We're bidding on a framework tender from a regional authority that runs schools, clinics and archives, many of them without lifts. Their caretakers carry paper, toner and small equipment upstairs by hand, and backs are going. They want a battery hand truck with powered tracks: it rolls on its wheels on the flat, and one person takes it up and down stairs. Plan on 1,000 a year. The award goes mostly on price, so aim to build it for about €900. Their own workshops do the repairs, so tracks, wheels and batteries must change with ordinary hand tools.

It carries 80 kg on stairs up to 35 degrees with 190 mm risers, at 15 steps a minute or better, and does 600 loaded steps up on a charge. If the user lets go or the power fails, it stops and holds the load. The crates are 300 mm deep. On the stairs the user's hands should be at least 0.9 m above the line of the step edges, and the handle has to take a 250 N pull.

It must be no wider than 550 mm for the old back stairs, and fold to 1,000 mm high and 250 mm deep for the van rack. Weight is 14 kg without the battery, because somebody lifts it into that van. It should stand by itself when empty. Most use is indoors, but it crosses wet car parks.

**Design reasoning**

**What 80 kg on 35 degrees asks**

I allow 17 kg for the truck, so 97 kg climbs. Step edges lie 190 / sin 35° = 331 mm apart along the slope. To rest on two edges at all times, a track needs at least 662 mm between pulley centres. An endless belt of 188 teeth at 8 mm pitch on 21-tooth pulleys gives 668 mm.

The other load cases are:
- 785 N at the middle of the toe plate
- 250 N on the handle, with the slide in and fully out
- the motor's peak torque on one track alone

**Where the tracks and the hands go**

| Choice | Taken | Weighed against it | Why that loses |
|---|---|---|---|
| Track position | behind the uprights, inside the wheels: 477 mm wide | beside the uprights | 2 × (192 + 48 + 8 + 3 + 30 + 4.4) = 571 mm, over 550 |
| Track angle | swings out, locks 16° behind the uprights | fixed parallel to the uprights | hands only about 0.56 m above the edges |
| | | fixed in the open position | about 355 mm deep in the rack |
| Handle | slide and toothed hinge | straight slide | about 0.6 m above the edges |
| Drive | one gear motor, one shaft | a motor for each track | a second motor, gearbox and brake to pay for, and speeds to match |
| Toe plate | 4 mm steel | 5 mm welded aluminium | 99 MPa beside a weld that yields near 110, so it needs ribs |

With the tracks open on 35° stairs and the slide fully out, the hinge stands 444 mm square off the edge line, or 542 mm measured vertically. The bar is 477 mm from the hinge. Turned upright, it puts the hands at 1.02 m.

**Drive: torque against what gives it**

The belt's pitch radius is 26.7 mm. Lifting takes 97 × 9.81 × sin 35° × 0.0267 = 14.6 N m. The belts' nylon-faced teeth slide on polyethylene strips, and at a friction of 0.2 that adds 4.2 N m.

A 90 W motor at 2,800 rpm gives 0.307 N m. A 40:1 gearbox and a 19:39 spur pair make 82:1. At about 78 % efficiency, 19.5 N m reaches the tracks.

| Item | Needs | Has |
|---|---|---|
| Tracks | 18.8 N m | 19.5 rated, 27 peak |
| Gearbox output | 18.8 × 19/39 = 9.2 N m; about 14 at peak | 10 rated, 20 peak |
| Brake, at the tracks | 14.6 N m | 0.4 × 82 = 33 N m |
| 12 mm shaft, all 27 N m past the 5 mm gear pin | 27,000 / 219 mm³ = 123 MPa shear from torque alone | about 200 for C45 at yield; fatigue at the pin holes, with the belts' bending, is still to be worked out |

Belt speed is 0.095 m/s, or 17 steps a minute. Twice that speed would take twice the motor. The brake is spring-applied, so losing power sets it. A half bridge holds the speed on the way down, and a resistor takes what the battery will not.

**Tracks and brace**

Each rail is a 48 × 50 mm hollow section. Its lips guide the belt's teeth and keep the wear strip in. The track frame swings on the wheel axle. Links and knee plates go 12° past centre and stop on a hook, and gas springs hold them at both ends.

**Toe plate**

The plate is 340 mm deep and 464 wide. Bending at the heel is 785 × 0.170 = 133 N m. Over the 325 mm between the ears' outer faces that is 154 MPa, and S355 yields at 355. The rear edge bears on the uprights 30 mm below the pivots, so each pivot takes 785 × 0.190 / 0.030 / 2 = 2.5 kN on a hardened 12 mm pin. The steel also counterweights the open tracks, at a cost in mass.

**Handle**

The slide locks at five heights, 135 mm apart. Fully out and with the bar turned straight up, 250 N acts 1,141 mm above the guide bush, which is 143 N m a tube. The section modulus is 1,136 mm³, so the stress is 126 MPa. At the hinges the same pull makes 250 × 0.477 / 2 = 60 N m each.

**Materials and processes at 1,000 a year**

| Pieces | Material | Process and what it asks |
|---|---|---|
| Uprights, crossbar, rails, pulleys | 6061-T6 | own extrusions: constant section, then sawing and drilling or milling |
| Brackets, lugs, links, knee plates | 6061-T6 | laser-cut; pivots and bearing seats bored or reamed, after welding where the piece is welded |
| Panel, battery holder | 5052-H32, 1.5 mm | laser-cut, folded |
| Toe plate, ears, heel | S355 | laser-cut, plate pressed; heel sawn from tube |
| Slide tubes, loop | 6061-T6 | bent oval tube |
| Hinge halves | A380 | die-cast: teeth and stops need draft |
| Transfer case, idler caps | 6061-T6 | milled |
| Shaft; wheel and idler axles | C45; 7075-T6 | ground or drawn bar, turned ends |
| Pinion, gear | 42CrMo4 | hobbed, hardened |
| Pivot sleeves, lock spindle | stainless 303 | turned |
| Pod, controller box and lid; bushes, sliders | ABS; acetal | injection moulded |

Bought parts are the gear motor with brake, belts, 127 mm wheels, gas springs, sealed bearings, knobs, battery, gauge, buttons, plugs and the foam gasket of the controller's lid, cut to drawing.

**Getting a lead past a slide and a hinge**

The pod's lead runs inside the handle loop and crosses the right hinge in a short conduit. It enters the slide tube's inner side below the hinge's spigot, where bending stresses the tube least. Inside the tube it is a coil 11 mm across in a 21 × 14 bore, so it follows the 540 mm of travel. Motor and brake leads loop behind the panel. The three plug sizes cannot be swapped.

**Building and repairing it**

1. Weld and coat the frames.
2. Screw in the carrier for battery and controller.
3. Lower the handle into the uprights and fit the slide lock.
4. Complete the track unit on the bench. Each belt goes on with its idler loose, and screws in the idler caps then tension it.
5. Hang the toe plate, then push the wheel axle through frame and tracks.
6. Fit wheels, brace and struts.

The battery lifts out of its holder. A wheel comes off with one screw. For a belt, the axle is drawn out, the brace is unscrewed, the motor is unplugged and the track unit comes away whole.

**Check against the brief**

| Target | Verdict |
|---|---|
| 80 kg on 35° | to be tested: 18.8 of 19.5 N m is a thin margin, and it rests on assumed belt friction and efficiency |
| 15 steps a minute | met on 35°: 17 at the motor's rated speed; not shown at 30°, where 15.1 leaves nothing for a pack running down, so the drive's new sizing must cover it; missed on flatter stairs, where the edges lie further apart |
| 600 steps a charge | to be tested: 5 Ah at 5.3 A gives about 950 |
| Stops and holds | brake met on torque: 33 against 14.6 N m; balance with the handle let go missed, as the load's centre can lie downhill of the lowest edge under the tracks |
| 300 mm crates | met: 340 mm plate, though it narrows toward the nose |
| Hands at 0.9 m | met: 1.02 m on 35° |
| 250 N pull | slide tubes met for a central pull: 126 MPa against about 240 for 6061-T6, but missed at one grip, where one tube can see 251; uprights to be tested for a central pull: 250 × 1.39 / 2 = 174 N m over 1,757 mm³ is 99 MPa beside the brace bosses' welds, which yield near 110, but missed at one grip, where one upright can see 198; hinges missed on estimate: the clamped teeth hold about 50 N m each and 60 is asked, more if pulled off-centre; to be tested |
| 550 mm wide | met: 477 over the wheel bolts |
| 1,000 × 250 mm folded | met: about 900 × 202 |
| 14 kg without battery | missed: estimated 16.1, or 17.2 with battery against an aim of 15.1 |
| Stands when empty | to be tested: estimated 11 to 13 mm of margin, about 2° |
| Hand-tool repairs | met for battery, wheels and belts |
| Wet car parks | to be tested: sealed bearings, coated frames, and a foam gasket under the controller's lid, as a bare rim would let spray in to the board |
| €900 | not costed, and to be costed with the changes below; served by the single motor, the extruded rails and pulleys, and bought drive parts |

The steel toe plate is the main cause of the extra mass; I chose it for strength without ribs and for balance. With the tracks open and the handle level, only about 2 mm of standing margin is left, so the user must hold the truck. Where step edges lie more than 334 mm apart, the tracks rest on one edge for part of each step.

These come next, and the model that follows has none of the changes. All six hold up its release:

1. A fold-out extension below the tracks, its belts driven and braked with theirs because a plain skid would unload them and slide, long enough to rest on an edge downhill of the load's centre throughout each step, on flatter stairs too. Its reach and its folded place have to be worked out; it adds mass and drag, so the drive, with 0.7 N m to spare, must be sized again, also to keep 15 steps a minute at 30° as the pack runs down, and its shaft for fatigue.
2. Larger toothed discs in the hinges and thicker walls in the uprights and slide tubes, sized for 250 N at one grip, then tested.
3. A fold-down foot behind the wheels, to stand with the tracks open, and with them stowed once the toe plate is lighter. Its pivot, its catch and its folded place have to be worked out.
4. A ribbed aluminium toe plate, which that foot allows, and a new weight list to find what else must go to reach 14 kg.
5. A spray test of the closed controller box.
6. A question to the authority: how flat are its stairs, and may the truck climb those at under 15 steps a minute?

design.py (build123d, millimetres) builds the pieces and their assembly, and ends with product, the parts list, where each made piece names the folder of its shop programs. Its other words: bodies: what moves as one, the first standing still; joins: how the copies of a body hold; joints: a tree, each at 0 in the pose drawn; stops: copies that meet at the end of a range; loops: pins that close a linkage; couples: gears, screws, belts and cables; springs: their two ends; cables: drawn only; order: each copy with the way it comes from, and how far; show: about six seconds of the product at work; limbs: a latch, tab or flap that bends as part of its piece; carries: the load of its use; yearly: how many are made in a year; spec: the ratings, loads, sizes and flows of such a product; drives: what moves each axis; tools: tool points with their payload. Part 1 of 4:

FILE: design.py
"""Tracked stair-climbing hand truck for 80 kg. x runs across, y toward the operator, z up."""
import math
from functools import cache

from build123d import *


UP = (Align.CENTER, Align.CENTER, Align.MIN)
DOWN = (Align.CENTER, Align.CENTER, Align.MAX)
LOW = (Align.MIN, Align.MIN, Align.MIN)
SIDES = (-1, 1)  # left, right
HANDS = (("left", -1, 1), ("right", 1, 2))  # name, side, copy number
DRAFT = 0.6  # on moulded walls


def polar(r, angle, about=(0, 0)):
    return about[0] + r * math.cos(math.radians(angle)), about[1] + r * math.sin(math.radians(angle))


def bearing_of(a, b):
    return math.degrees(math.atan2(b[1] - a[1], b[0] - a[0]))


def corner(a, b, opposite):
    """The angle between the sides a and b of a triangle."""
    return math.degrees(math.acos((a * a + b * b - opposite * opposite) / (2 * a * b)))


def less(a, b):
    return a[0] - b[0], a[1] - b[1]


# ---------------------------------------------------------------- main frame
UPRIGHT_X, UPRIGHT_H = 178, 753
UPRIGHT_W, UPRIGHT_D, UPRIGHT_R, UPRIGHT_WALL = 28, 38, 13, 2
INNER_X = UPRIGHT_X - UPRIGHT_W / 2
FRONT_Y = -UPRIGHT_D / 2
BORE_W, BORE_D, BORE_R = UPRIGHT_W - 2 * UPRIGHT_WALL, UPRIGHT_D - 2 * UPRIGHT_WALL, UPRIGHT_R - UPRIGHT_WALL
BUSH_PIN_Z = 748
LEAD_HOLE_Z, LEAD_HOLE, POD_LEAD_D, COIL_D = 88, 8, 2.8, 11
GROMMET_TAIL, GROMMET_L = 4.8, 6
PLUG_H, PLUG_PLAY, PLUG_WALL = 106, 0.4, 3.3
COIL_Y, PLUG_MOUTH = 3, 10
CROSSBAR_Z, CROSSBAR_H, CROSSBAR_D, CROSSBAR_WALL, CROSSBAR_R = 718, 40, 20, 2, 3
PANEL_Y, PANEL_LOW, PANEL_HIGH, PANEL_T, PANEL_FLANGE, PANEL_R = -8, 208, 385, 1.5, 14, 2
POST_X, POST_Y, POST_W, POST_D, POST_THREAD = 132, 2, 8, 12, 10
MOUNT_Z, MOUNT_END = (240, 320), POST_X - POST_W / 2
MOUNT_W, MOUNT_H, MOUNT_WALL, MOUNT_WEB = 12, 14, 1.5, 6
MOUNT_Y = PANEL_Y + PANEL_T + MOUNT_H
AXLE, AXLE_D, AXLE_WALL = (47, 63.5), 16, 1.5
WHEEL_AXLE_D, WHEEL_AXLE_BORE, AXLE_THREAD = 12, 12.1, 18
BRACKET_T, BRACKET_R, BRACKET_LOW, BRACKET_HIGH = 6, 10.5, 22, 77
WHEEL_D, WHEEL_W, WHEEL_X, WHEEL_CAP = 127, 30, 204, 84
BRACKET_IN, BRACKET_OUT, AXLE_END = UPRIGHT_X - BRACKET_T / 2, UPRIGHT_X + BRACKET_T / 2, WHEEL_X + WHEEL_W - 0.6
BOSS_D, PILOT = 25, 12

# ---------------------------------------------------------------- slide lock, inside the crossbar
LOCK_CRANK, LOCK_TURN, LOCK_PIN = 9.5, 36, 3
LOCK_PIN_AT = polar(LOCK_CRANK, 90 - LOCK_TURN / 2)
LOCK_TRAVEL = 2 * LOCK_PIN_AT[0]
LOCK_T, LOCK_TIP, LOCK_HOLE, CATCH_HOLE = 4, 172, 7.5, 8.5  # the upright's hole guides the bar, the tube's catches it
SPINDLE_FRONT_HOLE, SPINDLE_BACK_HOLE, SPINDLE_HUB, SPINDLE_STUB = 9, 25, 11, 10
SPINDLE_FRONT, SPINDLE_DISC = SPINDLE_FRONT_HOLE - 0.2, SPINDLE_BACK_HOLE - 0.2
SPINDLE_DISC_Y, SPINDLE_BACK_Y, SPINDLE_END_Y, KNOB_PIN_Y = 2.5, 10.5, 22, 16.5
LOCK_SEAT_X, LOCK_SPRING_L, LOCK_SPRING_Z, LOCK_SPRING_D, LOCK_WIRE = 118, 22, 10, 7.6, 0.7
GUIDE_RIVET = (107, -11)

# ---------------------------------------------------------------- toe plate
TOE_PIVOT, TOE_PIN, TOE_PIN_L = (0, 50), 12, 40
TOE_PIN_SEAT, TOE_BORE = TOE_PIN - 0.02, TOE_PIN + 2
# The plate is steel: it bears the load without ribs, and its weight keeps the empty truck standing with the tracks open
TOE_Y, TOE_Z, TOE_T, TOE_DEPTH, TOE_DROOP = FRONT_Y - 0.5, 22, 4, 340, 2.4  # the beads' front ends lie on the floor
TOE = Pos(0, TOE_Y, TOE_Z) * Rot(TOE_DROOP, 0, 0)


def off_toe(v, w):
    return polar(w, 90 + TOE_DROOP, polar(v, TOE_DROOP, (TOE_Y, TOE_Z)))


TOE_WRAP, TOE_TONGUE, CRADLE_PLAY = 3.5, 23, 0.05  # the rear edge cradles the uprights, and a tongue runs under the heel
TOE_REAR, TOE_NOSE = (185, TOE_WRAP - 47, 47), (112, 42 - TOE_DEPTH, 42)  # corner circles: x, y from the heel's face, radius
TOE_SLOT = [(60, -57, 20), (99, -57, 20), (64, -279, 24)]
BEAD_W, BEAD_DEPTH, BEAD_RAMP = 40, 5, 12
BEADS = [((0, -38), (0, -318)), ((176, -54), (117, -322)), ((-176, -54), (-117, -322))]
EAR_X, EAR_T, EAR_R, EAR_NOSE, EAR_FOOT, EAR_PIN, EAR_PIN_R = 154.5, 8, 13, -20, 3, (-12, 74), 7
HEEL_D, HEEL_H, HEEL_WALL, HEEL_R = 20, 40, 1.5, 3
HEEL_NOTCH = (12, 16)  # long and wide, round each pivot
STRUT_TOP, STRUT_BRACKET_T, STRUT_X = (28, 154), 8, EAR_X - 2.25
TOE_FOLD = TOE_DROOP + 91.8

# ---------------------------------------------------------------- tracks: v runs backward and w up the rail, from the drive shaft
SHAFT, TRACK_LEAN = (87, 87), 2.9
TRACK = Pos(0, *SHAFT) * Rot(TRACK_LEAN, 0, 0)


def off_track(v, w):
    return polar(w, 90 + TRACK_LEAN, polar(v, TRACK_LEAN, SHAFT))


RAIL_X, RAIL_W, RAIL_D, RAIL_SIDE, RAIL_WEB = 169, 48, 50, 1.8, 1.5
RAIL_IN, RAIL_OUT = RAIL_X - RAIL_W / 2, RAIL_X + RAIL_W / 2
RAIL_GAP = RAIL_W - 2 * RAIL_SIDE
CHANNEL_W, CHANNEL_V, WEB_FROM, WEB_SHORT, FRONT_WEB_SHORT, WINDOW_W, WINDOW_R = 34, 19, 24, 34, 64, 36, 6.5
BELT_PITCH, PULLEY_TEETH, BELT_TEETH, BELT_W, PULLEY_W = 8, 21, 188, 32, 34
CENTRES = (BELT_TEETH - PULLEY_TEETH) * BELT_PITCH / 2
PITCH_R = PULLEY_TEETH * BELT_PITCH / (2 * math.pi)
LAND_R, TOOTH_R, TOOTH_ROOT, TOOTH_TIP = 26, 23, 5, 2.6
BACK_R, CLEAT_R, CLEATS, CLEAT_ROOT, CLEAT_TIP = 31, 34, 112, 6.5, 4
STRIP_W, STRIP_T, STRIP_PLAY, STRIP_FROM, STRIP_L, STRIP_HOLES = 43, 4, 0.5, 20, 616, (21, 51)
STRIP_RAMP_ANGLE = 30  # a ramp at each end lifts the belt's teeth on to the strip
STRIP_RAMP = STRIP_T / math.tan(math.radians(STRIP_RAMP_ANGLE))
STRIP_PIN, STRIP_PIN_L = 4, 40  # through both webs, and 2 under the sliding face
CROSS_D, CROSS_WALL, CROSS_W = 22, 1.5, (115, 464)
SHAFT_D, SHAFT_END, CENTRE_HOLE, WALL_HOLE = 12, 203.6, 3, 24
BEARING_D, BEARING_W, PLATE_T, LEAD_IN = 28, 8, 8, 0.5
BEARING_SEAT = BEARING_D - 0.02  # N7 for a 6001 bearing
IDLER_BEARING_D, IDLER_BEARING_W = 21, 5  # a 6801 bearing
PLATE_X = RAIL_IN - PLATE_T
BEARING_XS = (RAIL_OUT, PLATE_X)  # outer, inner; each stands against the rail's wall
LUG_R, LUG_EYE_R, LUG_BORE = 21, 14, 18
LUG_EYE = polar(math.dist(SHAFT, AXLE), bearing_of(SHAFT, AXLE) - TRACK_LEAN)
CLIP_GROOVE, CLIP_SLOT = 11.5, 1.1  # DIN 471 for 12
SHAFT_FLOAT = 0.5  # the left clip and the gear's nose locate the shaft; the right bearings float between their clips by this much each way
CLIPS = (-BEARING_XS[0] - BEARING_W - CLIP_SLOT, BEARING_XS[1] - CLIP_SLOT - SHAFT_FLOAT, BEARING_XS[0] + BEARING_W + SHAFT_FLOAT)
PULLEY_PIN, GEAR_PIN, GEAR_PIN_X = 4, 5, -102
TAKE_UP, SLOT_W, SLOT_TOP, IDLER_SPACER_D, CAP_SPACER_D = 10, 12.2, 4, 14.5, 12
WALL_SLOT, CAP_SPACER_HOLE = IDLER_SPACER_D + 0.2, CAP_SPACER_D + 0.2  # the spacers go in from outside, and the caps keep them
CAP_W, CAP_T, CAP_TOP, CAP_SCREW, CAP_POCKET, TENSION_X = 24, 11, 3, -45, 9, 4.6
CAP_SEAT, CAP_HOLE, CAP_POCKET_END = CAP_TOP + CAP_W / 2 - 0.8, 6.2, -30
IDLER_AXLE_L = RAIL_W + 2 * CAP_POCKET - 0.6

# ---------------------------------------------------------------- drive
MODULE, PINION_TEETH, GEAR_TEETH, GEAR_W, BACKLASH = 1.25, 19, 39, 14, 0.1
GEARBOX_RATIO, MOTOR_RPM = 40, 2800
MOTOR_V, OUTPUT_OFFSET, OUTPUT_D, OUTPUT_L = -11, 18, 10, 31
JOURNAL_D, OUTBOARD_D, OUTBOARD_W, OUTBOARD_HOLE = 17, 26, 5, 23  # the pinion's far end runs in a 6803 bearing
OUTBOARD_SEAT = OUTBOARD_D - 0.02
PINION_AT = (MOTOR_V, math.sqrt((MODULE * (PINION_TEETH + GEAR_TEETH) / 2) ** 2 - MOTOR_V**2))
MOTOR_AT = (MOTOR_V, PINION_AT[1] + OUTPUT_OFFSET)
FLANGE, FLANGE_R, FLANGE_HOLES = 70, 4, 58  # mates with the 70 mm frame of small gear motors: four M5 on a 58 square
MOTOR_BOLTS = [(MOTOR_AT[0] + i * FLANGE_HOLES / 2, MOTOR_AT[1] + j * FLANGE_HOLES / 2) for i in SIDES for j in SIDES]
DOWELS = [(MOTOR_AT[0] + i * FLANGE_HOLES / 2, MOTOR_AT[1] + 12) for i in SIDES]
CASE_T, CASE_FLOOR, CASE_R, GEAR_ROOM, PINION_ROOM, CASE_PILOT, SEAL_D = 24, 4, 28.5, 26.2, 14.5, 24, 24
CASE_POCKET, CASE_POCKET_W = (46, 31, 7), 68  # lightens it
CASE_X = CASE_T - PLATE_X
GEAR_FROM, HUB_D, HUB_L = 5, 18, 57
GEARBOX_L, MOTOR_FLANGE_T, MOTOR_D, CAN_END, BELL_END, MOTOR_END = 39, 5, 60, 125, 137, 172
COVER_SCREW_Z, COVER_SCREWS, LEAD_ANGLE, BRAKE_LEAD_Z, MOTOR_LEAD_Z = 132, (100, 220, 340), 140, 146, 72

# ---------------------------------------------------------------- knee brace
LINK_PIVOT, LINK_L, LINK_X, LINK_T, LINK_W, LINK_R = (0, 502), 104, 136, 6, 22, 13
KNEE_BOSS, SPRING_BOSS = (-6, 418), (-8, 301)  # on the rail
KNEE_L, KNEE_X, KNEE_T, KNEE_TUBE, KNEE_SHANK, TAIL = 101, 125, 8, 20, 16, (-27, -26)
STOP_R, OVER_CENTRE, BRACE_SPRING_X, SPRING_BOSS_X = 24, 12, 136, 139  # the open brace locks the tracks 16 degrees behind the uprights
KNEE_PIVOT = off_track(*KNEE_BOSS)
LINK_ANGLE = bearing_of(LINK_PIVOT, KNEE_PIVOT) + corner(LINK_L, math.dist(LINK_PIVOT, KNEE_PIVOT), KNEE_L)
KNEE = polar(LINK_L, LINK_ANGLE, LINK_PIVOT)
KNEE_TURN = 180 + OVER_CENTRE - corner(LINK_L, KNEE_L, math.dist(LINK_PIVOT, KNEE_PIVOT))
BRACE_L = math.dist((-LINK_L, 0), polar(KNEE_L, OVER_CENTRE))
LINK_TURN = LINK_ANGLE - bearing_of(LINK_PIVOT, AXLE) - corner(math.dist(LINK_PIVOT, AXLE), BRACE_L, math.dist(KNEE_PIVOT, AXLE)) + corner(LINK_L, BRACE_L, KNEE_L)
TRACK_SWING = corner(math.dist(LINK_PIVOT, AXLE), math.dist(KNEE_PIVOT, AXLE), BRACE_L) - bearing_of(AXLE, LINK_PIVOT) + bearing_of(AXLE, KNEE_PIVOT)
TAIL_PIN = (KNEE_PIVOT[0] + TAIL[0], KNEE_PIVOT[1] + TAIL[1])
PIVOT_D, PIVOT_BORE, PIVOT_PLAY, BUSH_FLANGE, END_PLAY = 14, 16, 0.06, 1, 0.5  # the end play, each way, takes up the weldments' widths
BOSS_X, KNEE_BOSS_X = (x + BUSH_FLANGE + END_PLAY for x in (LINK_X + LINK_T, KNEE_X + KNEE_T))
SLEEVE_D, SLEEVE_BORE, SLEEVE_MOUTH, SLEEVE_FLANGE = PIVOT_D - PIVOT_PLAY, 8.2, 9.2, (18, 1)  # the mouth clears the fillet under an M8 head
GAS_L, GAS_STROKE, GAS_TUBE, GAS_ROD, GAS_EYE = 98, 20, 12, 4, 4  # 110 N each: 23 N m hold the tracks stowed, 5 N m the toe plate up; 86 N close the brace

# ---------------------------------------------------------------- handle
TUBE_D, TUBE_W, TUBE_R, TUBE_WALL = 28, 18, 8.5, 2
LOOP_BORE, SLIDE_BORE = TUBE_D - 2 * TUBE_WALL, 21  # the slide tubes are thicker at the ends of the oval, where they bend
BORE_ACROSS = TUBE_W - 2 * TUBE_WALL
SLIDER_FLOOR, SLIDER_EYE = 4, (COIL_D + 2, COIL_D + 7)
TUBE_LOW, KINK_Z, KINK, KINK_R, CRANK_L = PLUG_H + SLIDER_FLOOR, 798, 33, 75, 96
CRANK_R = 4 * TUBE_D  # the slide tubes' extrusion bends no tighter
TUBE_SECTION = {"type": "box", "w": TUBE_D, "h": TUBE_W, "wall": TUBE_WALL, "r": TUBE_R}
SLIDE, LOCK_STEPS = 540, 4
HINGE = polar(CRANK_L, 90 - KINK, (0, KINK_Z))
LOOP_X, STUB_L, LEG_L, CORNER_R, GRIP_L, GRIP_T = 201, 100, 390, 48, 100, 3
INNER_NECK, OUTER_NECK, INNER_RIVET_AT, OUTER_RIVET_AT = 26, 32, 37, 41
SPIGOT_L, SPIGOT_PLAY, CORE_FROM = 36, 0.05, 19.5
INNER_CORE, OUTER_CORE, ROOT_R = 12, 16.5, 1.5  # widths of the spigots' cores, and the fillet at the inner spigot's root
MOUTH_SINK = BORE_ACROSS + 2 * ROOT_R
LEAD_AT, LEAD_Y = INNER_NECK + SPIGOT_L + 6, 4  # the lead enters the slide tube's inner side below the spigot, where bending stresses it least
ELBOW_AT, ELBOW_BOSS, ELBOW_RISE, ELBOW_REACH, ELBOW_TURN, CONDUIT_D = 25, 14, 9, 13, -10, 10
ELBOW_THREAD, ELBOW_PITCH, ELBOW_STUB = 10, 1, 5  # mates with a conduit fitting's M10 x 1
DISC_R, RIM_R, TEETH_X, DISC_FLOOR, HINGE_HUB = 20, 15, 185, 4, 13.5
INNER_FACE_X, OUTER_FACE_X = 169, 202
HINGE_TEETH, TOOTH_HIGH, TOOTH_LOW, TOOTH_SLOPE = 26, 0.6, 0.75, 0.8
HINGE_SET, HINGE_LIMIT = -3 * 360 / HINGE_TEETH, 8 * 360 / HINGE_TEETH  # from straight; forward is negative
STOP_FROM, STOP_TO, STOP_REACH, STOP_DRAFT = 10, 14.6, 7, 2  # radii, and reach past the teeth, of the stop lugs
STOP_CORE, STOP_FLANK = (13.7, 17.4), 20  # the lugs and their ties are cored between these radii, and keep flanks of this angle
STOP_PLAY = 1.5  # the lugs meet this angle beyond the last tooth, so that a dropped handle lands with its grips on the belts
STOP_HALF = (180 - HINGE_LIMIT - STOP_PLAY) / 2
HINGE_SPRING_D, HINGE_WIRE = 19.5, 1.8
HINGE_SPRING_L = OUTER_FACE_X - INNER_FACE_X - 2 * DISC_FLOOR
STUB_ANGLE = KINK + HINGE_SET
LOOP_HINGE = polar(STUB_L, KINK - 90, (0, -LEG_L))
LOOP = Pos(0, *HINGE) * Rot(-STUB_ANGLE - KINK, 0, 0) * Pos(0, -LOOP_HINGE[0], -LOOP_HINGE[1])
GUIDE_L, GUIDE_FLANGE, SLIDER_PIN = 45, 2, (-6.5, 8)
SLIDER_L = UPRIGHT_H - GUIDE_L - SLIDE - TUBE_LOW
KNOB, LOCK_KNOB, KNOB_HUB, KNOB_STUD = (38, 23, 10), (46, 31, 17), 24, 30  # across, high, and the height of the hub
POD_W, POD_BACK, POD_TOP, POD_UNDER, POD_WALL, POD_DRAFT = 96, 60, 22, -8, 2.5, 4
POD_BARREL, POD_BROW, POD_THROAT = (-2, 0, 20), (0, POD_TOP - 6, 6), (21, POD_UNDER - 6, -6)  # circles of its side view: y, z, radius
POD_CORNER_R, POD_EDGE_R, POD_INSIDE_R = 17, 3, 1.3
POD_BAR_SCREWS, POD_CORNER_SCREWS, POD_MID_SCREW = [(-36, 0), (36, 0)], [(-37, 50), (37, 50)], (0, 39)
POD_BAR_SEAT, POD_CORNER_SEAT = -18.5, -3
BUTTONS, POD_LEAD_X = [(-24, 27), (0, 27), (24, 27)], 13
GAUGE_Z, GAUGE_WINDOW, GAUGE_SCREWS = 10, (41, 11), 25.5

# ---------------------------------------------------------------- battery and controller
BATTERY_X, BATTERY_Z, BATTERY = -84, 213, (76, 48, 142)
HOLDER_T, HOLDER_H, HOLDER_R, HOLDER_PLAY = 1.5, 120, 1.5, 0.5
KEYED_R, PACK_R = 8, 2  # only the pack's back corners are as round as the holder's, so it goes in one way round
DUMP_Z, DUMP, DUMP_HOLES = 325, (20, 10, 90), 80
BOX_AT, BOX_W, BOX_H, BOX_D, BOX_R, BOX_WALL, BOX_DRAFT = (60, 285), 105, 146, 50, 6, 2.5, 1
BOX = Pos(BOX_AT[0], MOUNT_Y, BOX_AT[1]) * Rot(-90, 0, 0)
BOX_SCREWS = [(i * 16, BOX_AT[1] - z) for i in SIDES for z in MOUNT_Z]
LID_SCREWS = [(i * (BOX_W / 2 - BOX_R), j * (BOX_H / 2 - BOX_R)) for i in SIDES for j in SIDES]
BOARD_W, BOARD_H, BOARD_T, BOARD_Z, BOARD_Y = 70, 108, 1.6, 10, 8
BOARD_HOLES = [(i * (BOARD_W / 2 - 4.5), j * (BOARD_H / 2 - 4.5)) for i in SIDES for j in SIDES]
TERMINALS = {"battery": (-28, -31), "motor": (-28, 18), "brake": (-21, 45), "handle": (29, 22), "dump": (21, 45)}


def on_box_wall(out, along, z):
    """A place on the drafted outside of the controller box, with z pointing out of the wall."""
    normal = Vector(*out, -math.tan(math.radians(BOX_DRAFT))).normalized()
    reach = (BOX_W if out[0] else BOX_H) / 2 - (BOX_D - z) * math.tan(math.radians(BOX_DRAFT))
    at = (out[0] * reach, along, z) if out[0] else (along, out[1] * reach, z)
    return Plane(at, x_dir=(out[1], -out[0], 0), z_dir=normal).location


BATTERY_PORT, MOTOR_PORT = on_box_wall((-1, 0), -22, 32), on_box_wall((-1, 0), 26, 32)
HANDLE_PORT, SWITCH_PORT = on_box_wall((1, 0), 30, 18), on_box_wall((0, -1), 0, 30)
DUMP_PORT = on_box_wall((1, 0), 52, 34)
BOX_PORTS = [(BATTERY_PORT, 16.25), (MOTOR_PORT, 20.25), (HANDLE_PORT, 12.2), (SWITCH_PORT, 19.25), (DUMP_PORT, LEAD_HOLE)]


# ================================================================ sketches and placing
def band(circles):
    """The outline of a band laid counterclockwise round circles (x, y, r); a negative r is a hollow, 0 a sharp corner."""
    normals = []
    for a, b in zip(circles, circles[1:] + circles[:1]):
        normals.append(bearing_of(a, b) - math.degrees(math.acos((a[2] - b[2]) / math.dist(a[:2], b[:2]))))
    with BuildSketch() as sketch:
        with BuildLine():
            for k, (x, y, r) in enumerate(circles):
                come, go, after = normals[k - 1], normals[k], circles[(k + 1) % len(circles)]
                if r:
                    turn = (go - come) % 360 if r > 0 else -((come - go) % 360)
                    ThreePointArc(*[polar(r, come + turn * part, (x, y)) for part in (0, 0.5, 1)])
                Line(polar(r, go, (x, y)), polar(after[2], go, after[:2]))
        make_face()
    return sketch.sketch


def rounded(points):
    """A polygon, counterclockwise; a third number rounds that corner."""
    with BuildSketch() as sketch:
        Polygon(*[p[:2] for p in points], align=None)
        for x, y, r in (p for p in points if len(p) > 2):
            fillet(sketch.vertices().sort_by_distance((x, y, 0))[0], r)
    return sketch.sketch


def turned(*points):
    """A body of revolution about z from its half section (radius, z)."""
    with BuildPart() as body:
        with BuildSketch(Plane.XZ):
            Polygon(*points, align=None)
        revolve(axis=Axis.Z)
    return body.part


def sleeve(outer, bore, length, edge=0.3):
    with BuildPart() as ring:
        Cylinder(outer / 2, length, align=UP)
        if edge:
            chamfer(ring.edges().filter_by(GeomType.CIRCLE), edge)
        Cylinder(bore / 2, length, align=UP, mode=Mode.SUBTRACT)
    return ring.part


def seat(d, depth):
    """The room for a bearing or sleeve, from z = 0 down, with its lead-in."""
    return turned((0, 0), (d / 2 + LEAD_IN, 0), (d / 2, -LEAD_IN), (d / 2, -depth), (0, -depth))


def tapered(d, length, draft):
    """A pin that stands on z = 0 and narrows upward."""
    return Solid.make_cone(d / 2, d / 2 - length * math.tan(math.radians(draft)), length)


def tube_section(bore=LOOP_BORE):
    with BuildSketch() as section:
        RectangleRounded(TUBE_D, TUBE_W, TUBE_R)
        RectangleRounded(bore, BORE_ACROSS, TUBE_R - TUBE_WALL, mode=Mode.SUBTRACT)
    return section.sketch


def bent(section, steps, start, heading, toward):
    """The section along the bender's steps."""
    at, way, side, pieces = Vector(start), Vector(heading), Vector(toward), []
    face = Plane(at, x_dir=side, z_dir=way) * section.face()
    for word, *size in steps:
        if word == "FEED":
            pieces.append(Solid.extrude(face, way * size[0]))
            face, at = face.translate(way * size[0]), at + way * size[0]
        elif word == "TURN":
            side = side.rotate(Axis((0, 0, 0), way), size[0])
        else:
            axis = Axis(at + side * size[1], way.cross(side))
            pieces.append(Solid.revolve(face, size[0], axis))
            way, side = (v.rotate(Axis((0, 0, 0), axis.direction), size[0]) for v in (way, side))
            face, at = face.rotate(axis, size[0]), axis.position - side * size[1]
    return pieces[0].fuse(*pieces[1:], glue=True)


def facing(at, way, x_dir=None):
    return Plane(at, x_dir=x_dir, z_dir=way).location


def across(x, y=0, z=0, way=1):
    """Own z along the truck's width, own y upward."""
    return facing((x, y, z), (way, 0, 0), (0, way, 0))


def outward(side, x, y=0, z=0):
    return across(side * x, y, z, side)


def inward(side, x, y=0, z=0):
    return across(side * x, y, z, -side)


def plate_at(side, x, thickness, y=0, z=0):
    """A flat side piece whose inner face lies x from the middle."""
    return across(x if side > 0 else -x - thickness, y, z)


def backward(x, y, z):
    return Pos(x, y, z) * Rot(-90, 0, 0)


# ================================================================ main frame
def upright_holes(side):
    """Place, diameter and depth of each hole."""
    inner = [(CROSSBAR_Z, LOCK_HOLE), (LINK_PIVOT[1], PILOT)]
    holes = [(across(-side * UPRIGHT_W / 2, 0, z, side), d, 4) for z, d in inner]
    holes += [(inward(s, UPRIGHT_W / 2, 0, BUSH_PIN_Z), 3, 4) for s in SIDES]
    return holes + [(facing((0, UPRIGHT_D / 2, LEAD_HOLE_Z), (0, -1, 0)), LEAD_HOLE, 6)] * (side > 0)


def toe_pivot_hole(side):
    return inward(side, UPRIGHT_W / 2, *TOE_PIVOT), TOE_PIN_SEAT, UPRIGHT_W + 2


def upright_section():
    with BuildSketch() as section:
        RectangleRounded(UPRIGHT_W, UPRIGHT_D, UPRIGHT_R)
        RectangleRounded(BORE_W, BORE_D, BORE_R, mode=Mode.SUBTRACT)
    return section.sketch


def upright(side):
    with BuildPart() as tube:
        extrude(upright_section(), UPRIGHT_H)
        for place, d, depth in upright_holes(side) + [toe_pivot_hole(side)]:
            with Locations(place):
                Cylinder(d / 2, depth, align=UP, mode=Mode.SUBTRACT)
    return tube.part


def make_left_upright():
    return upright(-1)


def make_right_upright():
    return upright(1)


def foot_plug_section():
    with BuildSketch() as section:
        for inset, mode in ((PLUG_PLAY / 2, Mode.ADD), (PLUG_PLAY / 2 + PLUG_WALL, Mode.SUBTRACT)):
            RectangleRounded(BORE_W - 2 * inset, BORE_D - 2 * inset, BORE_R - inset, mode=mode)
    return section.sketch


PLUG_LEAD_HOLE = (facing((0, BORE_D / 2, LEAD_HOLE_Z), (0, -1, 0)), PLUG_MOUTH, 2 * PLUG_WALL)


def make_foot_plug():  # a liner: it carries the toe pivot, backs the wall that the plate bears on and stops the slide; the pod's lead turns in it
    with BuildPart() as plug:
        extrude(foot_plug_section(), PLUG_H)
        for place, d, depth in (toe_pivot_hole(1), PLUG_LEAD_HOLE):
            with Locations(place):
                Cylinder(d / 2, depth, align=UP, mode=Mode.SUBTRACT)
    return plug.part


def crossbar_section():
    y, z, t = CROSSBAR_D / 2, CROSSBAR_H / 2, CROSSBAR_WALL
    return rounded([(y, -z), (y, z, CROSSBAR_R), (-y, z, CROSSBAR_R), (-y, -z), (t - y, -z), (t - y, z - t, 1), (y - t, z - t, 1), (y - t, -z)])


def make_crossbar():  # open underneath to take the lock
    with BuildPart() as bar:
        extrude(Plane.YZ * crossbar_section(), INNER_X, both=True)
        with Locations(backward(0, 0, 0)):
            Cylinder(SPINDLE_BACK_HOLE / 2, CROSSBAR_D, align=UP, mode=Mode.SUBTRACT)
            Cylinder(SPINDLE_FRONT_HOLE / 2, CROSSBAR_D, align=DOWN, mode=Mode.SUBTRACT)
        with Locations(*[backward(s * GUIDE_RIVET[0], 0, GUIDE_RIVET[1]) for s in SIDES]):
            Cylinder(2.05, CROSSBAR_D, align=UP, mode=Mode.SUBTRACT)
    return bar.part


def make_back_panel():
    h, t, r = PANEL_HIGH - PANEL_LOW, PANEL_T, PANEL_R
    section = rounded([(0, 0, r + t), (PANEL_FLANGE, 0), (PANEL_FLANGE, t), (t, t, r), (t, h - t, r), (PANEL_FLANGE, h - t), (PANEL_FLANGE, h), (0, h, r + t)])
    with BuildPart() as panel:
        extrude(Plane.YZ * section, INNER_X, both=True)
        with Locations(*[(s * POST_X, POST_Y - PANEL_Y, 0) for s in SIDES]):
            Hole(2.25)
    return panel.part


POST_FOOT, POST_L = PANEL_LOW + PANEL_T + 0.1, PANEL_HIGH - PANEL_LOW - 2 * PANEL_T - 0.2
DUMP_SCREWS = [DUMP_Z + s * DUMP_HOLES / 2 for s in SIDES]
POST_ENDS = [facing((0, 0, 0), (0, 0, 1)), facing((0, 0, POST_L), (0, 0, -1))]


def make_panel_post():  # the carrier of battery and controller is screwed between the panel's flanges by two of these
    with BuildPart() as post:
        Box(POST_W, POST_D, POST_L, align=UP)
        with Locations(*POST_ENDS):
            Cylinder(2, POST_THREAD, align=UP, mode=Mode.SUBTRACT)  # M4
            Cylinder(1.65, POST_THREAD + 1.4, align=UP, mode=Mode.SUBTRACT)
        with Locations(*[backward(0, 0, z - POST_FOOT) for z in DUMP_SCREWS]):
            Hole(2)  # M4
    return post.part


def mount_rail_section():
    z, t = MOUNT_W / 2, MOUNT_WALL
    return rounded([(0, -z), (0, z), (-MOUNT_H, z), (-MOUNT_H, z - t), (-MOUNT_WEB, z - t), (-MOUNT_WEB, t - z), (-MOUNT_H, t - z), (-MOUNT_H, -z)])


MOUNT_HOLES = sorted({BOX_AT[0] + x for x, _ in BOX_SCREWS})


def make_mount_rail():  # carries battery holder and controller behind the panel
    with BuildPart() as rail:
        extrude(Plane.YZ * mount_rail_section(), MOUNT_END, both=True)
        with Locations(*[backward(x, 0, 0) for x in MOUNT_HOLES]):
            Cylinder(2, MOUNT_WEB, align=DOWN, mode=Mode.SUBTRACT)  # M4
    return rail.part


HOLDER_X, HOLDER_Y = (BATTERY[0] + HOLDER_PLAY) / 2 + HOLDER_T, BATTERY[1] + HOLDER_PLAY + HOLDER_T
HOLDER_TAB, HOLDER_RELIEF = (56, 36), 4
HOLDER_WINDOW, HOLDER_SLOT = (44, 80, 6), (80, 14)


def make_battery_holder():
    x, y, t, r = HOLDER_X, HOLDER_Y, HOLDER_T, HOLDER_R
    walls = rounded([(x, 0), (x, y, KEYED_R + t), (-x, y, KEYED_R + t), (-x, 0), (t - x, 0), (t - x, y - t, KEYED_R), (x - t, y - t, KEYED_R), (x - t, 0)])
    floor = rounded([(y - HOLDER_TAB[1], -t), (y, -t, r + t), (y, HOLDER_RELIEF), (y - t, HOLDER_RELIEF), (y - t, 0, r), (y - HOLDER_TAB[1], 0)])
    with BuildPart() as holder:
        extrude(Plane.XY.offset(HOLDER_RELIEF) * walls, HOLDER_H - HOLDER_RELIEF, dir=(0, 0, 1))
        extrude(Plane.YZ * floor, HOLDER_TAB[0] / 2, both=True)
        with BuildSketch(Plane.XZ):
            with Locations((0, HOLDER_H / 2)):
                RectangleRounded(*HOLDER_WINDOW)
        extrude(amount=-y, mode=Mode.SUBTRACT)
        with BuildSketch(Plane.YZ):
            with Locations((y / 2, HOLDER_H / 2)):
                SlotOverall(*HOLDER_SLOT, rotation=90)
        extrude(amount=x, both=True, mode=Mode.SUBTRACT)
    return holder.part


def axle_bracket_outline():
    return band([(-FRONT_Y, BRACKET_HIGH, 0), (-FRONT_Y, BRACKET_LOW, 0), (32, BRACKET_LOW + 6, 6), (*AXLE, BRACKET_R)])


def make_axle_bracket():
    with BuildPart() as bracket:
        extrude(axle_bracket_outline(), BRACKET_T, dir=(0, 0, 1))
        with Locations(AXLE):
            Hole(WHEEL_AXLE_BORE / 2)
    return bracket.part


def make_axle_bar():  # a tube round the wheel axle
    return sleeve(AXLE_D, AXLE_D - 2 * AXLE_WALL, 2 * BRACKET_IN, 0)


def make_wheel_axle():  # carries both wheels and the track frame, and can be drawn out
    with BuildPart() as axle:
        Cylinder(WHEEL_AXLE_D / 2, 2 * AXLE_END)
        chamfer(axle.edges().filter_by(GeomType.CIRCLE), 0.5)
        with Locations(*[facing((0, 0, s * AXLE_END), (0, 0, -s)) for s in SIDES]):
            Cylinder(4, AXLE_THREAD, align=UP, mode=Mode.SUBTRACT)  # M8
            Cylinder(3.4, AXLE_THREAD + 4, align=UP, mode=Mode.SUBTRACT)
    return axle.part


def strut_bracket_outline():
    return band([(-3, 167, 3), (-3, 138, 3), (17, 138, 3), (*STRUT_TOP, 8), (14, 166, 4)])


def make_strut_bracket():
    with BuildPart() as bracket:
        extrude(strut_bracket_outline(), STRUT_BRACKET_T, dir=(0, 0, 1))
        with Locations(STRUT_TOP):
            Hole(2)  # M4
    return bracket.part


def boss_profile(d, length, spigot, edge=0.5):
    """A weld boss, from its face at z = 0 down to the spigot that locates it in a wall."""
    r, pilot = d / 2, PILOT / 2 - 0.05
    return [(r - edge, 0), (r, -edge), (r, -length), (pilot, -length), (pilot, 0.4 - length - spigot), (pilot - 0.4, -length - spigot)]


def boss(profile, thread):
    with BuildPart() as body:
        add(turned((0, 0), *profile, (0, profile[-1][1])))
        Hole(thread / 2)
    return body.part


LINK_BOSS_PROFILE = boss_profile(BOSS_D, INNER_X - BOSS_X, UPRIGHT_WALL)
KNEE_BOSS_PROFILE = boss_profile(24, RAIL_IN - KNEE_BOSS_X, RAIL_SIDE)
SPRING_BOSS_PROFILE = boss_profile(16, RAIL_IN - SPRING_BOSS_X, 4, edge=2)


def make_link_boss():
    return boss(LINK_BOSS_PROFILE, 8)


# ================================================================ slide lock
SPINDLE_PROFILE = [(SPINDLE_STUB / 2 - 0.5, SPINDLE_END_Y), (SPINDLE_STUB / 2, SPINDLE_END_Y - 0.5), (SPINDLE_STUB / 2, SPINDLE_BACK_Y), (SPINDLE_DISC / 2 - 0.4, SPINDLE_BACK_Y),
                   (SPINDLE_DISC / 2, SPINDLE_BACK_Y - 0.4), (SPINDLE_DISC / 2, SPINDLE_DISC_Y + 0.4), (SPINDLE_DISC / 2 - 0.4, SPINDLE_DISC_Y), (SPINDLE_HUB / 2, SPINDLE_DISC_Y),
                   (SPINDLE_HUB / 2, CROSSBAR_WALL - CROSSBAR_D / 2 + 0.1), (SPINDLE_FRONT / 2, CROSSBAR_WALL - CROSSBAR_D / 2 + 0.1), (SPINDLE_FRONT / 2, -CROSSBAR_D / 2 + 0.1),
                   (SPINDLE_FRONT / 2 - 0.3, -CROSSBAR_D / 2 - 0.2)]
SPINDLE_NOSE, SPINDLE_THREAD, CRANK_PIN_SEAT = SPINDLE_PROFILE[-1][1], 12, LOCK_PIN - 0.03
CRANK_PINS = [(s * LOCK_PIN_AT[0], -s * LOCK_PIN_AT[1]) for s in SIDES]


def make_lock_spindle():  # a two-pin crank
    with BuildPart() as spindle:
        add(turned((0, SPINDLE_END_Y), *SPINDLE_PROFILE, (0, SPINDLE_NOSE)))
        with Locations((0, 0, SPINDLE_NOSE)):
            Cylinder(3, SPINDLE_THREAD, align=UP, mode=Mode.SUBTRACT)  # M6
            Cylinder(2.5, SPINDLE_THREAD + 4, align=UP, mode=Mode.SUBTRACT)
        with Locations(*CRANK_PINS):
            Hole(CRANK_PIN_SEAT / 2)
        with Locations(across(0, 0, KNOB_PIN_Y)):
            Hole(1.5)
    return spindle.part


def lock_bar_outline():
    pin, seat, stop, end = LOCK_PIN_AT[0], LOCK_SEAT_X + LOCK_SPRING_L, LOCK_SEAT_X + LOCK_TRAVEL, INNER_X
    gap, z = LOCK_PIN / 2 + 0.1, LOCK_SPRING_Z
    return rounded([(-3, 6.5), (pin - gap, 6.5), (pin - gap, 12), (pin + gap, 12), (pin + gap, 6.5), (13, 6.5), (20, -3, 3), (stop, -3), (stop, -5), (end, -5), (end, -3),
                    (LOCK_TIP, -3, 0.8), (LOCK_TIP, 3, 0.8), (end, 3), (end, 5), (seat + 6, 5), (seat + 6, z + 5, 1.5), (seat, z + 5), (seat, z + 2), (seat - 12, z + 2, 1),
                    (seat - 12, z - 2, 1), (seat, z - 2), (seat, 5), (stop, 5), (stop, 3), (25, 3, 3), (15, 16, 3), (-3, 16, 1.5)])


def make_lock_bar():
    with BuildPart() as bar:
        extrude(lock_bar_outline(), LOCK_T, dir=(0, 0, 1))
    return bar.part


GUIDE_Y, GUIDE_BASE, GUIDE_CHEEK, GUIDE_END = CROSSBAR_D / 2 - CROSSBAR_WALL - 0.05, 2, 2.8, INNER_X - 1


def make_lock_guide(drilled=True):  # closes the crossbar and seats the bar and its spring
    low = -CROSSBAR_H / 2
    with BuildPart() as guide:
        with Locations((0.5, -GUIDE_Y, low)):
            Box(GUIDE_END - 0.5, 2 * GUIDE_Y, GUIDE_BASE, align=LOW)
        with BuildSketch(Plane.XY.offset(low + GUIDE_BASE)):
            with Locations((LOCK_SEAT_X - 9, 0)):
                Rectangle(18.2, 2 * GUIDE_Y)
            with Locations((LOCK_SEAT_X - 12, 0)):
                Rectangle(18.2, 2 * (GUIDE_Y - GUIDE_CHEEK), mode=Mode.SUBTRACT)
        extrude(amount=33, taper=DRAFT)
        with BuildSketch(Plane.YZ):
            Polygon((-2.2, -3.2), (2.2, -3.2), (2.4, 16), (-2.4, 16), align=None)
        extrude(amount=INNER_X, mode=Mode.SUBTRACT)
        if drilled:
            with Locations(backward(GUIDE_RIVET[0], 0, GUIDE_RIVET[1])):
                Hole(2.05)
    return guide.part


def make_lock_spring():
    return sleeve(LOCK_SPRING_D, LOCK_SPRING_D - 2 * LOCK_WIRE, LOCK_SPRING_L, 0)


# ================================================================ toe plate
def toe_outline(cradles=True):
    with BuildSketch() as outline:
        add(band([TOE_NOSE, TOE_REAR, (-TOE_REAR[0], *TOE_REAR[1:]), (-TOE_NOSE[0], *TOE_NOSE[1:])]))
        Rectangle(2 * EAR_X, TOE_TONGUE, align=(Align.CENTER, Align.MIN))
        if cradles:  # they bear on the uprights, 30 under the pivot
            with Locations(*[(s * UPRIGHT_X, -TOE_Y - TOE_T * math.sin(math.radians(TOE_DROOP))) for s in SIDES]):
                RectangleRounded(UPRIGHT_W + 2 * CRADLE_PLAY, UPRIGHT_D + 2 * CRADLE_PLAY, UPRIGHT_R + CRADLE_PLAY, mode=Mode.SUBTRACT)
    return outline.sketch


def toe_slots():
    return [band(TOE_SLOT[::-1]), band([(-x, y, r) for x, y, r in TOE_SLOT])]


def bead(start, end, under):
    """The round-bottomed stiffening bead from start to end, as it lies under the top face by that much."""
    r, length = BEAD_W**2 / (8 * BEAD_DEPTH) + BEAD_DEPTH / 2, math.dist(start, end)
    slope = math.atan2(BEAD_DEPTH, BEAD_RAMP)
    knee = BEAD_RAMP - under * math.tan(slope / 2)
    body = turned((0, knee - 30), (r + under - 30 * math.tan(slope), knee - 30), (r + under, knee), (r + under, length - knee), (r + under - 30 * math.tan(slope), length - knee + 30), (0, length - knee + 30))
    return facing((*start, r - BEAD_DEPTH), (*less(end, start), 0), (0, 0, 1)) * body


def toe_form(under):
    """All that lies above the pressed face, that far under the plate's top."""
    with BuildPart() as form:
        with Locations((0, -TOE_DEPTH / 2, -under)):
            Box(560, 430, 130, align=UP)
        add([bead(start, end, under) for start, end in BEADS])
    return form.part


def make_toe_plate():
    with BuildPart() as plate:
        extrude(toe_outline(), 20, both=True)
        add(toe_form(TOE_T), mode=Mode.INTERSECT)
        add(toe_form(0), mode=Mode.SUBTRACT)
        for slot in toe_slots():
            extrude(slot, 20, both=True, mode=Mode.SUBTRACT)
    return plate.part


HEEL_NOTCH_Z = (TOE.inverse() * Pos(0, *TOE_PIVOT)).position.Z


def make_heel():  # a closed tube, which takes the plate's moment to the ears; the notches vent it, and clear the pins and their reamer
    long, wide = HEEL_NOTCH
    with BuildPart() as heel:
        with BuildSketch(Plane.YZ):
            with Locations((HEEL_D / 2, HEEL_H / 2)):
                RectangleRounded(HEEL_D, HEEL_H, HEEL_R)
            offset(amount=-HEEL_WALL, mode=Mode.SUBTRACT)
        extrude(amount=EAR_X, both=True)
        with BuildSketch(Plane.XZ.offset(-HEEL_D)):
            with Locations(*[(s * EAR_X, HEEL_NOTCH_Z) for s in SIDES]):
                SlotOverall(2 * long, wide)
        extrude(amount=HEEL_R, mode=Mode.SUBTRACT)
    return heel.part


def toe_ear_outline():
    """Its slot takes the plate's rear edge."""
    slot = [(*off_toe(v, w), 0) for v, w in ((0, 0), (TOE_WRAP, 0), (TOE_WRAP, -TOE_T), (EAR_NOSE, -TOE_T))]
    return band(slot + [(TOE_Y, EAR_FOOT + 2, 2), (-10, EAR_FOOT + 2, 2), (*off_toe(TOE_TONGUE - 3, -TOE_T), 5), (*TOE_PIVOT, EAR_R), (*EAR_PIN, EAR_PIN_R)])


def make_toe_ear():
    with BuildPart() as ear:
        extrude(toe_ear_outline(), EAR_T, dir=(0, 0, 1))
        with Locations(TOE_PIVOT):
            Hole(TOE_BORE / 2)
        with Locations(EAR_PIN):
            Hole(2)  # M4
    return ear.part


# ================================================================ pivot sleeves
PIVOT_SLEEVE_L, KNEE_SLEEVE_L = (t + BUSH_FLANGE + 2 * END_PLAY for t in (LINK_T, KNEE_T))


def sleeve_profile(length, flange=None):
    """The outside of a pivot's sleeve, from its foot to the end under the screw's head, which lies at z = 0 or the flange's thickness below it."""
    r = SLEEVE_D / 2
    head = [(r, 0), (flange[0] / 2, 0), (flange[0] / 2, 0.3 - flange[1]), (flange[0] / 2 - 0.3, -flange[1])] if flange else [(r, 0.2), (r - 0.2, 0)]
    return [(r - 0.3, length), (r, length - 0.3), *head]


def bored_sleeve(profile):
    with BuildPart() as body:
        add(turned((0, profile[0][1]), *profile, (0, profile[-1][1])))
        with Locations(facing((0, 0, profile[-1][1]), (0, 0, -1))):
            CounterSinkHole(SLEEVE_BORE / 2, SLEEVE_MOUTH / 2, counter_sink_angle=90)
    return body.part


PIVOT_SLEEVE_PROFILE, KNEE_SLEEVE_PROFILE = sleeve_profile(PIVOT_SLEEVE_L, SLEEVE_FLANGE), sleeve_profile(KNEE_SLEEVE_L)


def make_pivot_sleeve():  # its flange keeps the link on
    return bored_sleeve(PIVOT_SLEEVE_PROFILE)


def make_knee_sleeve():
    return bored_sleeve(KNEE_SLEEVE_PROFILE)


# ================================================================ track frame
def rail_section():
    x, v, lip, groove, roof = RAIL_W / 2, RAIL_D / 2, CHANNEL_W / 2, RAIL_GAP / 2, CHANNEL_V + STRIP_T + STRIP_PLAY
    channel = [(lip, v), (lip, roof), (groove, roof), (groove, CHANNEL_V)]
    half = [(x, -v, 2), (x, v, 2)] + [(a, b, 0.5) for a, b in channel] + [(-a, b, 0.5) for a, b in channel[::-1]]
    with BuildSketch() as section:  # the belt's teeth run between the lips, and the wear strip lies under them
        add(rounded(half + [(-a, -b, r) for a, b, r in half]))
        RectangleRounded(RAIL_GAP, 2 * (CHANNEL_V - RAIL_WEB), 0.5, mode=Mode.SUBTRACT)
    return section.sketch


RAIL_SEATS = [((0, w), CROSS_D + 0.2) for w in CROSS_W] + [(KNEE_BOSS, PILOT), (SPRING_BOSS, PILOT)]

def rail(side):
    with BuildPart() as tube:
        extrude(Plane.XY.offset(-RAIL_D / 2) * rail_section(), CENTRES + RAIL_D, dir=(0, 0, 1))
        with BuildSketch(Plane.YZ):
            SlotCenterPoint((0, CENTRES / 2), (0, 0), RAIL_D + 0.02)
            Circle(WALL_HOLE / 2, mode=Mode.SUBTRACT)
            SlotCenterPoint((0, CENTRES + (SLOT_TOP - TAKE_UP) / 2), (0, CENTRES + SLOT_TOP), WALL_SLOT, mode=Mode.SUBTRACT)
            with Locations((0, CENTRES + CAP_SCREW)):
                Circle(CAP_SPACER_HOLE / 2, mode=Mode.SUBTRACT)
        extrude(amount=RAIL_W, both=True, mode=Mode.INTERSECT)
        with BuildSketch(Plane.XZ):  # room for the pulleys
            with Locations((0, WEB_FROM - 50), (0, CENTRES - WEB_SHORT + 50)):
                RectangleRounded(WINDOW_W, 100, WINDOW_R)
        extrude(amount=RAIL_D, both=True, mode=Mode.SUBTRACT)
        with BuildSketch(Plane.XZ):  # the loose idler sinks into the longer front window while the belt goes on
            with Locations((0, CENTRES - FRONT_WEB_SHORT + 50)):
                RectangleRounded(WINDOW_W, 100, WINDOW_R)
        extrude(amount=RAIL_D, mode=Mode.SUBTRACT)
        for (v, w), d in RAIL_SEATS:
            with Locations(across(-side * RAIL_W / 2, v, w, side)):
                Cylinder(d / 2, RAIL_SIDE + 1, align=UP, mode=Mode.SUBTRACT)
        with Locations(*[backward(0, 0, STRIP_FROM + w) for w in STRIP_HOLES]):
            Hole(STRIP_PIN / 2)
    return tube.part


def make_left_rail():
    return rail(-1)


def make_right_rail():
    return rail(1)


CROSS_L = 2 * (RAIL_IN + RAIL_SIDE)


def make_cross_tube():
    return sleeve(CROSS_D, CROSS_D - 2 * CROSS_WALL, CROSS_L, 0)


def pivot_lug_outline():
    return band([(0, 0, LUG_R), (*LUG_EYE, LUG_EYE_R)])


def bearing_plate(outline):
    with BuildPart() as plate:
        extrude(outline, PLATE_T, dir=(0, 0, 1))
        with Locations((0, 0, PLATE_T)):
            add(seat(BEARING_SEAT, PLATE_T), mode=Mode.SUBTRACT)
    return plate.part


def make_pivot_lug():
    with BuildPart() as lug:
        add(bearing_plate(pivot_lug_outline()))
        with Locations((*LUG_EYE, PLATE_T)):
            add(seat(LUG_BORE, PLATE_T), mode=Mode.SUBTRACT)
    return lug.part


def case_outline():
    w, half, back = MOTOR_AT[1], FLANGE / 2, MOTOR_V + FLANGE / 2
    with BuildSketch() as outline:
        with Locations(MOTOR_AT):
            RectangleRounded(FLANGE, FLANGE, FLANGE_R)
        Circle(CASE_R)
        Rectangle(back, w, align=(Align.MIN, Align.MIN))
        for waist in ((-math.sqrt(CASE_R**2 - (w - half) ** 2), w - half, 0), (back, math.sqrt(CASE_R**2 - back**2), 0)):
            fillet(outline.vertices().sort_by_distance(waist)[0], 6.5)
    return outline.sketch


def make_motor_plate():
    with BuildPart() as plate:
        add(bearing_plate(case_outline()))
        with Locations((*PINION_AT, PLATE_T)):
            add(seat(OUTBOARD_SEAT, OUTBOARD_W), mode=Mode.SUBTRACT)
            Hole(OUTBOARD_HOLE / 2)
        with Locations(*MOTOR_BOLTS):
            Hole(2.5)  # M5
        with Locations(*DOWELS):
            Hole(2)
    return plate.part


def bearing_ring_outline():
    with BuildSketch() as outline:
        Circle(LUG_R)
    return outline.sketch


def make_bearing_ring():
    return bearing_plate(bearing_ring_outline())


def make_knee_boss():
    return boss(KNEE_BOSS_PROFILE, 8)


def make_spring_boss():
    return boss(SPRING_BOSS_PROFILE, 4)


def make_wear_strip():  # the loaded run slides on it; it is pinned at its foot only, and grows freely under the rail's lips
    with BuildPart() as strip:
        with BuildSketch(Plane.YZ):
            Polygon((-STRIP_T, 0), (0, STRIP_RAMP), (0, STRIP_L - STRIP_RAMP), (-STRIP_T, STRIP_L), align=None)
        extrude(amount=STRIP_W / 2, both=True)
        with Locations(*[backward(0, 0, w) for w in STRIP_HOLES]):
            Hole(STRIP_PIN / 2)
    return strip.part


AXLE_SLEEVE_L, AXLE_COLLAR = WHEEL_X - BRACKET_OUT, WHEEL_X - RAIL_OUT - PLATE_T - BUSH_FLANGE - 0.4
AXLE_SLEEVE_PROFILE = [(AXLE_D / 2 - 0.33, 0), (AXLE_D / 2 - 0.03, -0.3), (AXLE_D / 2 - 0.03, AXLE_COLLAR - AXLE_SLEEVE_L), (11, AXLE_COLLAR - AXLE_SLEEVE_L), (11, 0.3 - AXLE_SLEEVE_L), (10.7, -AXLE_SLEEVE_L)]


def make_axle_sleeve():  # the track frame swings on it
    with BuildPart() as body:
        add(turned((0, 0), *AXLE_SLEEVE_PROFILE, (0, -AXLE_SLEEVE_L)))
        Hole(WHEEL_AXLE_BORE / 2)
    return body.part


# ================================================================ pulleys and drive
RIM_BORE, SPOKES, SPOKE_T, PULLEY_HUB, IDLER_BORE = 42, 6, 2, 25, 18
IDLER_SEAT = IDLER_BEARING_D - 0.01


def pulley_section(bore):
    groove = ((-TOOTH_ROOT - 0.6, LAND_R), (-TOOTH_TIP - 0.6, TOOTH_R - 0.3), (TOOTH_TIP + 0.6, TOOTH_R - 0.3), (TOOTH_ROOT + 0.6, LAND_R))
    with BuildSketch() as voids:
        Circle(RIM_BORE / 2)
        Circle(PULLEY_HUB / 2, mode=Mode.SUBTRACT)
        with PolarLocations(RIM_BORE / 2, SPOKES):
            Rectangle(RIM_BORE / 2, SPOKE_T, mode=Mode.SUBTRACT)
        fillet(voids.vertices(), 1.5)
    with BuildSketch() as section:
        Polygon(*[polar(r, math.degrees((k * BELT_PITCH + u / 2) / PITCH_R) - 90) for k in range(PULLEY_TEETH) for u, r in groove], align=None)
        add(voids.sketch, mode=Mode.SUBTRACT)
        Circle(bore / 2, mode=Mode.SUBTRACT)
    return section.sketch


def make_drive_pulley():  # the rail's window centres it while its hub is pinned
    with BuildPart() as pulley:
        extrude(pulley_section(SHAFT_D), PULLEY_W)
        with Locations(backward(0, 0, PULLEY_W / 2)):
            Hole(PULLEY_PIN / 2)
    return pulley.part


def make_idler():
    with BuildPart() as idler:
        extrude(pulley_section(IDLER_BORE), BELT_W)
        with Locations((0, 0, 0), (0, 0, BELT_W - IDLER_BEARING_W)):
            Cylinder(IDLER_SEAT / 2, IDLER_BEARING_W, align=UP, mode=Mode.SUBTRACT)
    return idler.part


TENSION_HOLES = [s * (RAIL_W / 2 + TENSION_X) for s in SIDES]


def make_idler_axle():
    with BuildPart() as axle:
        Cylinder(SHAFT_D / 2, IDLER_AXLE_L)
        chamfer(axle.edges().filter_by(GeomType.CIRCLE), 0.4)
        with Locations(*[backward(0, 0, z) for z in TENSION_HOLES]):
            Hole(2.5)  # M5
    return axle.part


IDLER_SPACER, IDLER_SPACER_L = (IDLER_SPACER_D, SHAFT_D + 0.2), (RAIL_W - BELT_W) / 2 - 0.25
CAP_SPACER_L = RAIL_W - 0.2


def make_idler_spacer():
    return sleeve(*IDLER_SPACER, IDLER_SPACER_L)


def make_cap_spacer():  # tapped M6
    return sleeve(CAP_SPACER_D, 6, CAP_SPACER_L)


def cap_outline():
    return band([(0, CAP_TOP, CAP_W / 2), (0, CAP_SCREW, CAP_W / 2)])


def cap_pocket():
    return band([(0, SLOT_TOP, SLOT_W / 2), (0, CAP_POCKET_END, SLOT_W / 2)])


CAP_EDGE, CAP_SINK, CAP_SINK_D = 2, 6.5, 11


def make_idler_cap():
    with BuildPart() as cap:
        extrude(cap_outline(), CAP_T, dir=(0, 0, 1))
        fillet(cap.edges().group_by(Axis.Z)[-1], CAP_EDGE)
        extrude(cap_pocket(), CAP_POCKET, dir=(0, 0, 1), mode=Mode.SUBTRACT)
        with Locations((0, CAP_SCREW, CAP_T)):
            CounterBoreHole(CAP_HOLE / 2, CAP_SINK_D / 2, CAP_SINK)
        with Locations(backward(0, CAP_SEAT, TENSION_X)):
            Cylinder(5, 2, align=UP, mode=Mode.SUBTRACT)
            Cylinder(2.75, CAP_SEAT, align=DOWN, mode=Mode.SUBTRACT)
    return cap.part


SHAFT_PINS = [(-RAIL_X, PULLEY_PIN), (GEAR_PIN_X, GEAR_PIN), (RAIL_X, PULLEY_PIN)]


def make_drive_shaft():
    with BuildPart() as shaft:
        Cylinder(SHAFT_D / 2, 2 * SHAFT_END)
        chamfer(shaft.edges().filter_by(GeomType.CIRCLE), 0.3)
        with Locations(*[facing((0, 0, s * SHAFT_END), (0, 0, -s)) for s in SIDES]):
            Cone(CENTRE_HOLE / 2, 0, CENTRE_HOLE / 2, align=UP, mode=Mode.SUBTRACT)
        with Locations(*[(0, 0, z) for z in CLIPS]):
            add(sleeve(SHAFT_D + 2, CLIP_GROOVE, CLIP_SLOT, 0), mode=Mode.SUBTRACT)
        for z, d in SHAFT_PINS:
            with Locations(backward(0, 0, z)):
                Hole(d / 2)
    return shaft.part


def gear_outline(teeth):
    """Involute teeth of 20 degrees, one of them on the x axis."""
    pitch = MODULE * teeth / 2
    base, root, tip = pitch * math.cos(math.radians(20)), pitch - 1.25 * MODULE, pitch + MODULE

    def half(r):
        roll = [math.tan(a) - a for a in (math.radians(20), math.acos(min(base / r, 1)))]
        return math.degrees((math.pi * MODULE / 2 - BACKLASH) / (2 * pitch) + roll[0] - roll[1])

    flank = [max(base, root + 0.3), pitch, tip]
    edges = []
    for a in (k * 360 / teeth for k in range(teeth)):
        rise, fall = ([polar(r, a + s * half(r)) for r in flank][::-s] for s in SIDES)
        feet = [polar(root, a - half(root) - 0.3), polar(root, a + half(root) + 0.3), polar(root, a + 360 / teeth - half(root) - 0.3)]
        edges += [Edge.make_line(feet[0], rise[0]), Edge.make_three_point_arc(*rise), Edge.make_line(rise[-1], fall[0]),
                  Edge.make_three_point_arc(*fall), Edge.make_line(fall[-1], feet[1]), Edge.make_line(feet[1], feet[2])]
    return Face(Wire(edges))


KEY, KEY_L, KEY_SEAT, KEYWAY_TO = 4, 25, 2.5, 6.8  # the key of a gear motor's 10 shaft
GEAR_PHASE = bearing_of((0, 0), PINION_AT)  # a gear tooth points at the pinion, which turns a gap to it
GEAR_NOSE, NOSE_END, GEAR_PIN_Z = 16, 0.3, GEAR_PIN_X + PLATE_X
PINION_L, PINION_W, JOURNAL_L, PINION_HUB = 26, 15, 6.7, 19.5
PINION_FROM, PINION_BORE = PINION_L - PINION_W, OUTPUT_D - 0.02  # pressed warm over the key, up to the shaft's collar
PINION_PROFILE = [(JOURNAL_D / 2 - LEAD_IN, 0), (JOURNAL_D / 2, LEAD_IN), (JOURNAL_D / 2, JOURNAL_L), (PINION_HUB / 2, JOURNAL_L), (PINION_HUB / 2, PINION_FROM)]


def make_pinion():
    with BuildPart() as pinion:
        add(turned((0, 0), *PINION_PROFILE, (0, PINION_FROM)))
        extrude(Plane.XY.offset(PINION_FROM) * gear_outline(PINION_TEETH), PINION_W, dir=(0, 0, 1))
        Hole(PINION_BORE / 2)
        Box(KEYWAY_TO, KEY, PINION_L, align=(Align.MIN, Align.CENTER, Align.MIN), mode=Mode.SUBTRACT)
    return pinion.part


GEAR_PIN_WAY = (*polar(1, 90 - GEAR_PHASE), 0)
GEAR_HOLE, GEAR_HOLES = 8, [polar(15, a) for a in range(0, 360, 60)]  # they lighten it


def make_shaft_gear():
    with BuildPart() as gear:
        add(turned((0, NOSE_END), (GEAR_NOSE / 2, NOSE_END), (GEAR_NOSE / 2, GEAR_FROM), (HUB_D / 2, GEAR_FROM), (HUB_D / 2, HUB_L - 1.5), (HUB_D / 2 - 0.6, HUB_L), (0, HUB_L)))
        extrude(Plane.XY.offset(GEAR_FROM) * gear_outline(GEAR_TEETH), GEAR_W, dir=(0, 0, 1))
        Hole(SHAFT_D / 2)
        with Locations(*GEAR_HOLES):
            Hole(GEAR_HOLE / 2)
        with Locations(facing((0, 0, GEAR_PIN_Z), GEAR_PIN_WAY)):
            Hole(GEAR_PIN / 2)
    return gear.part
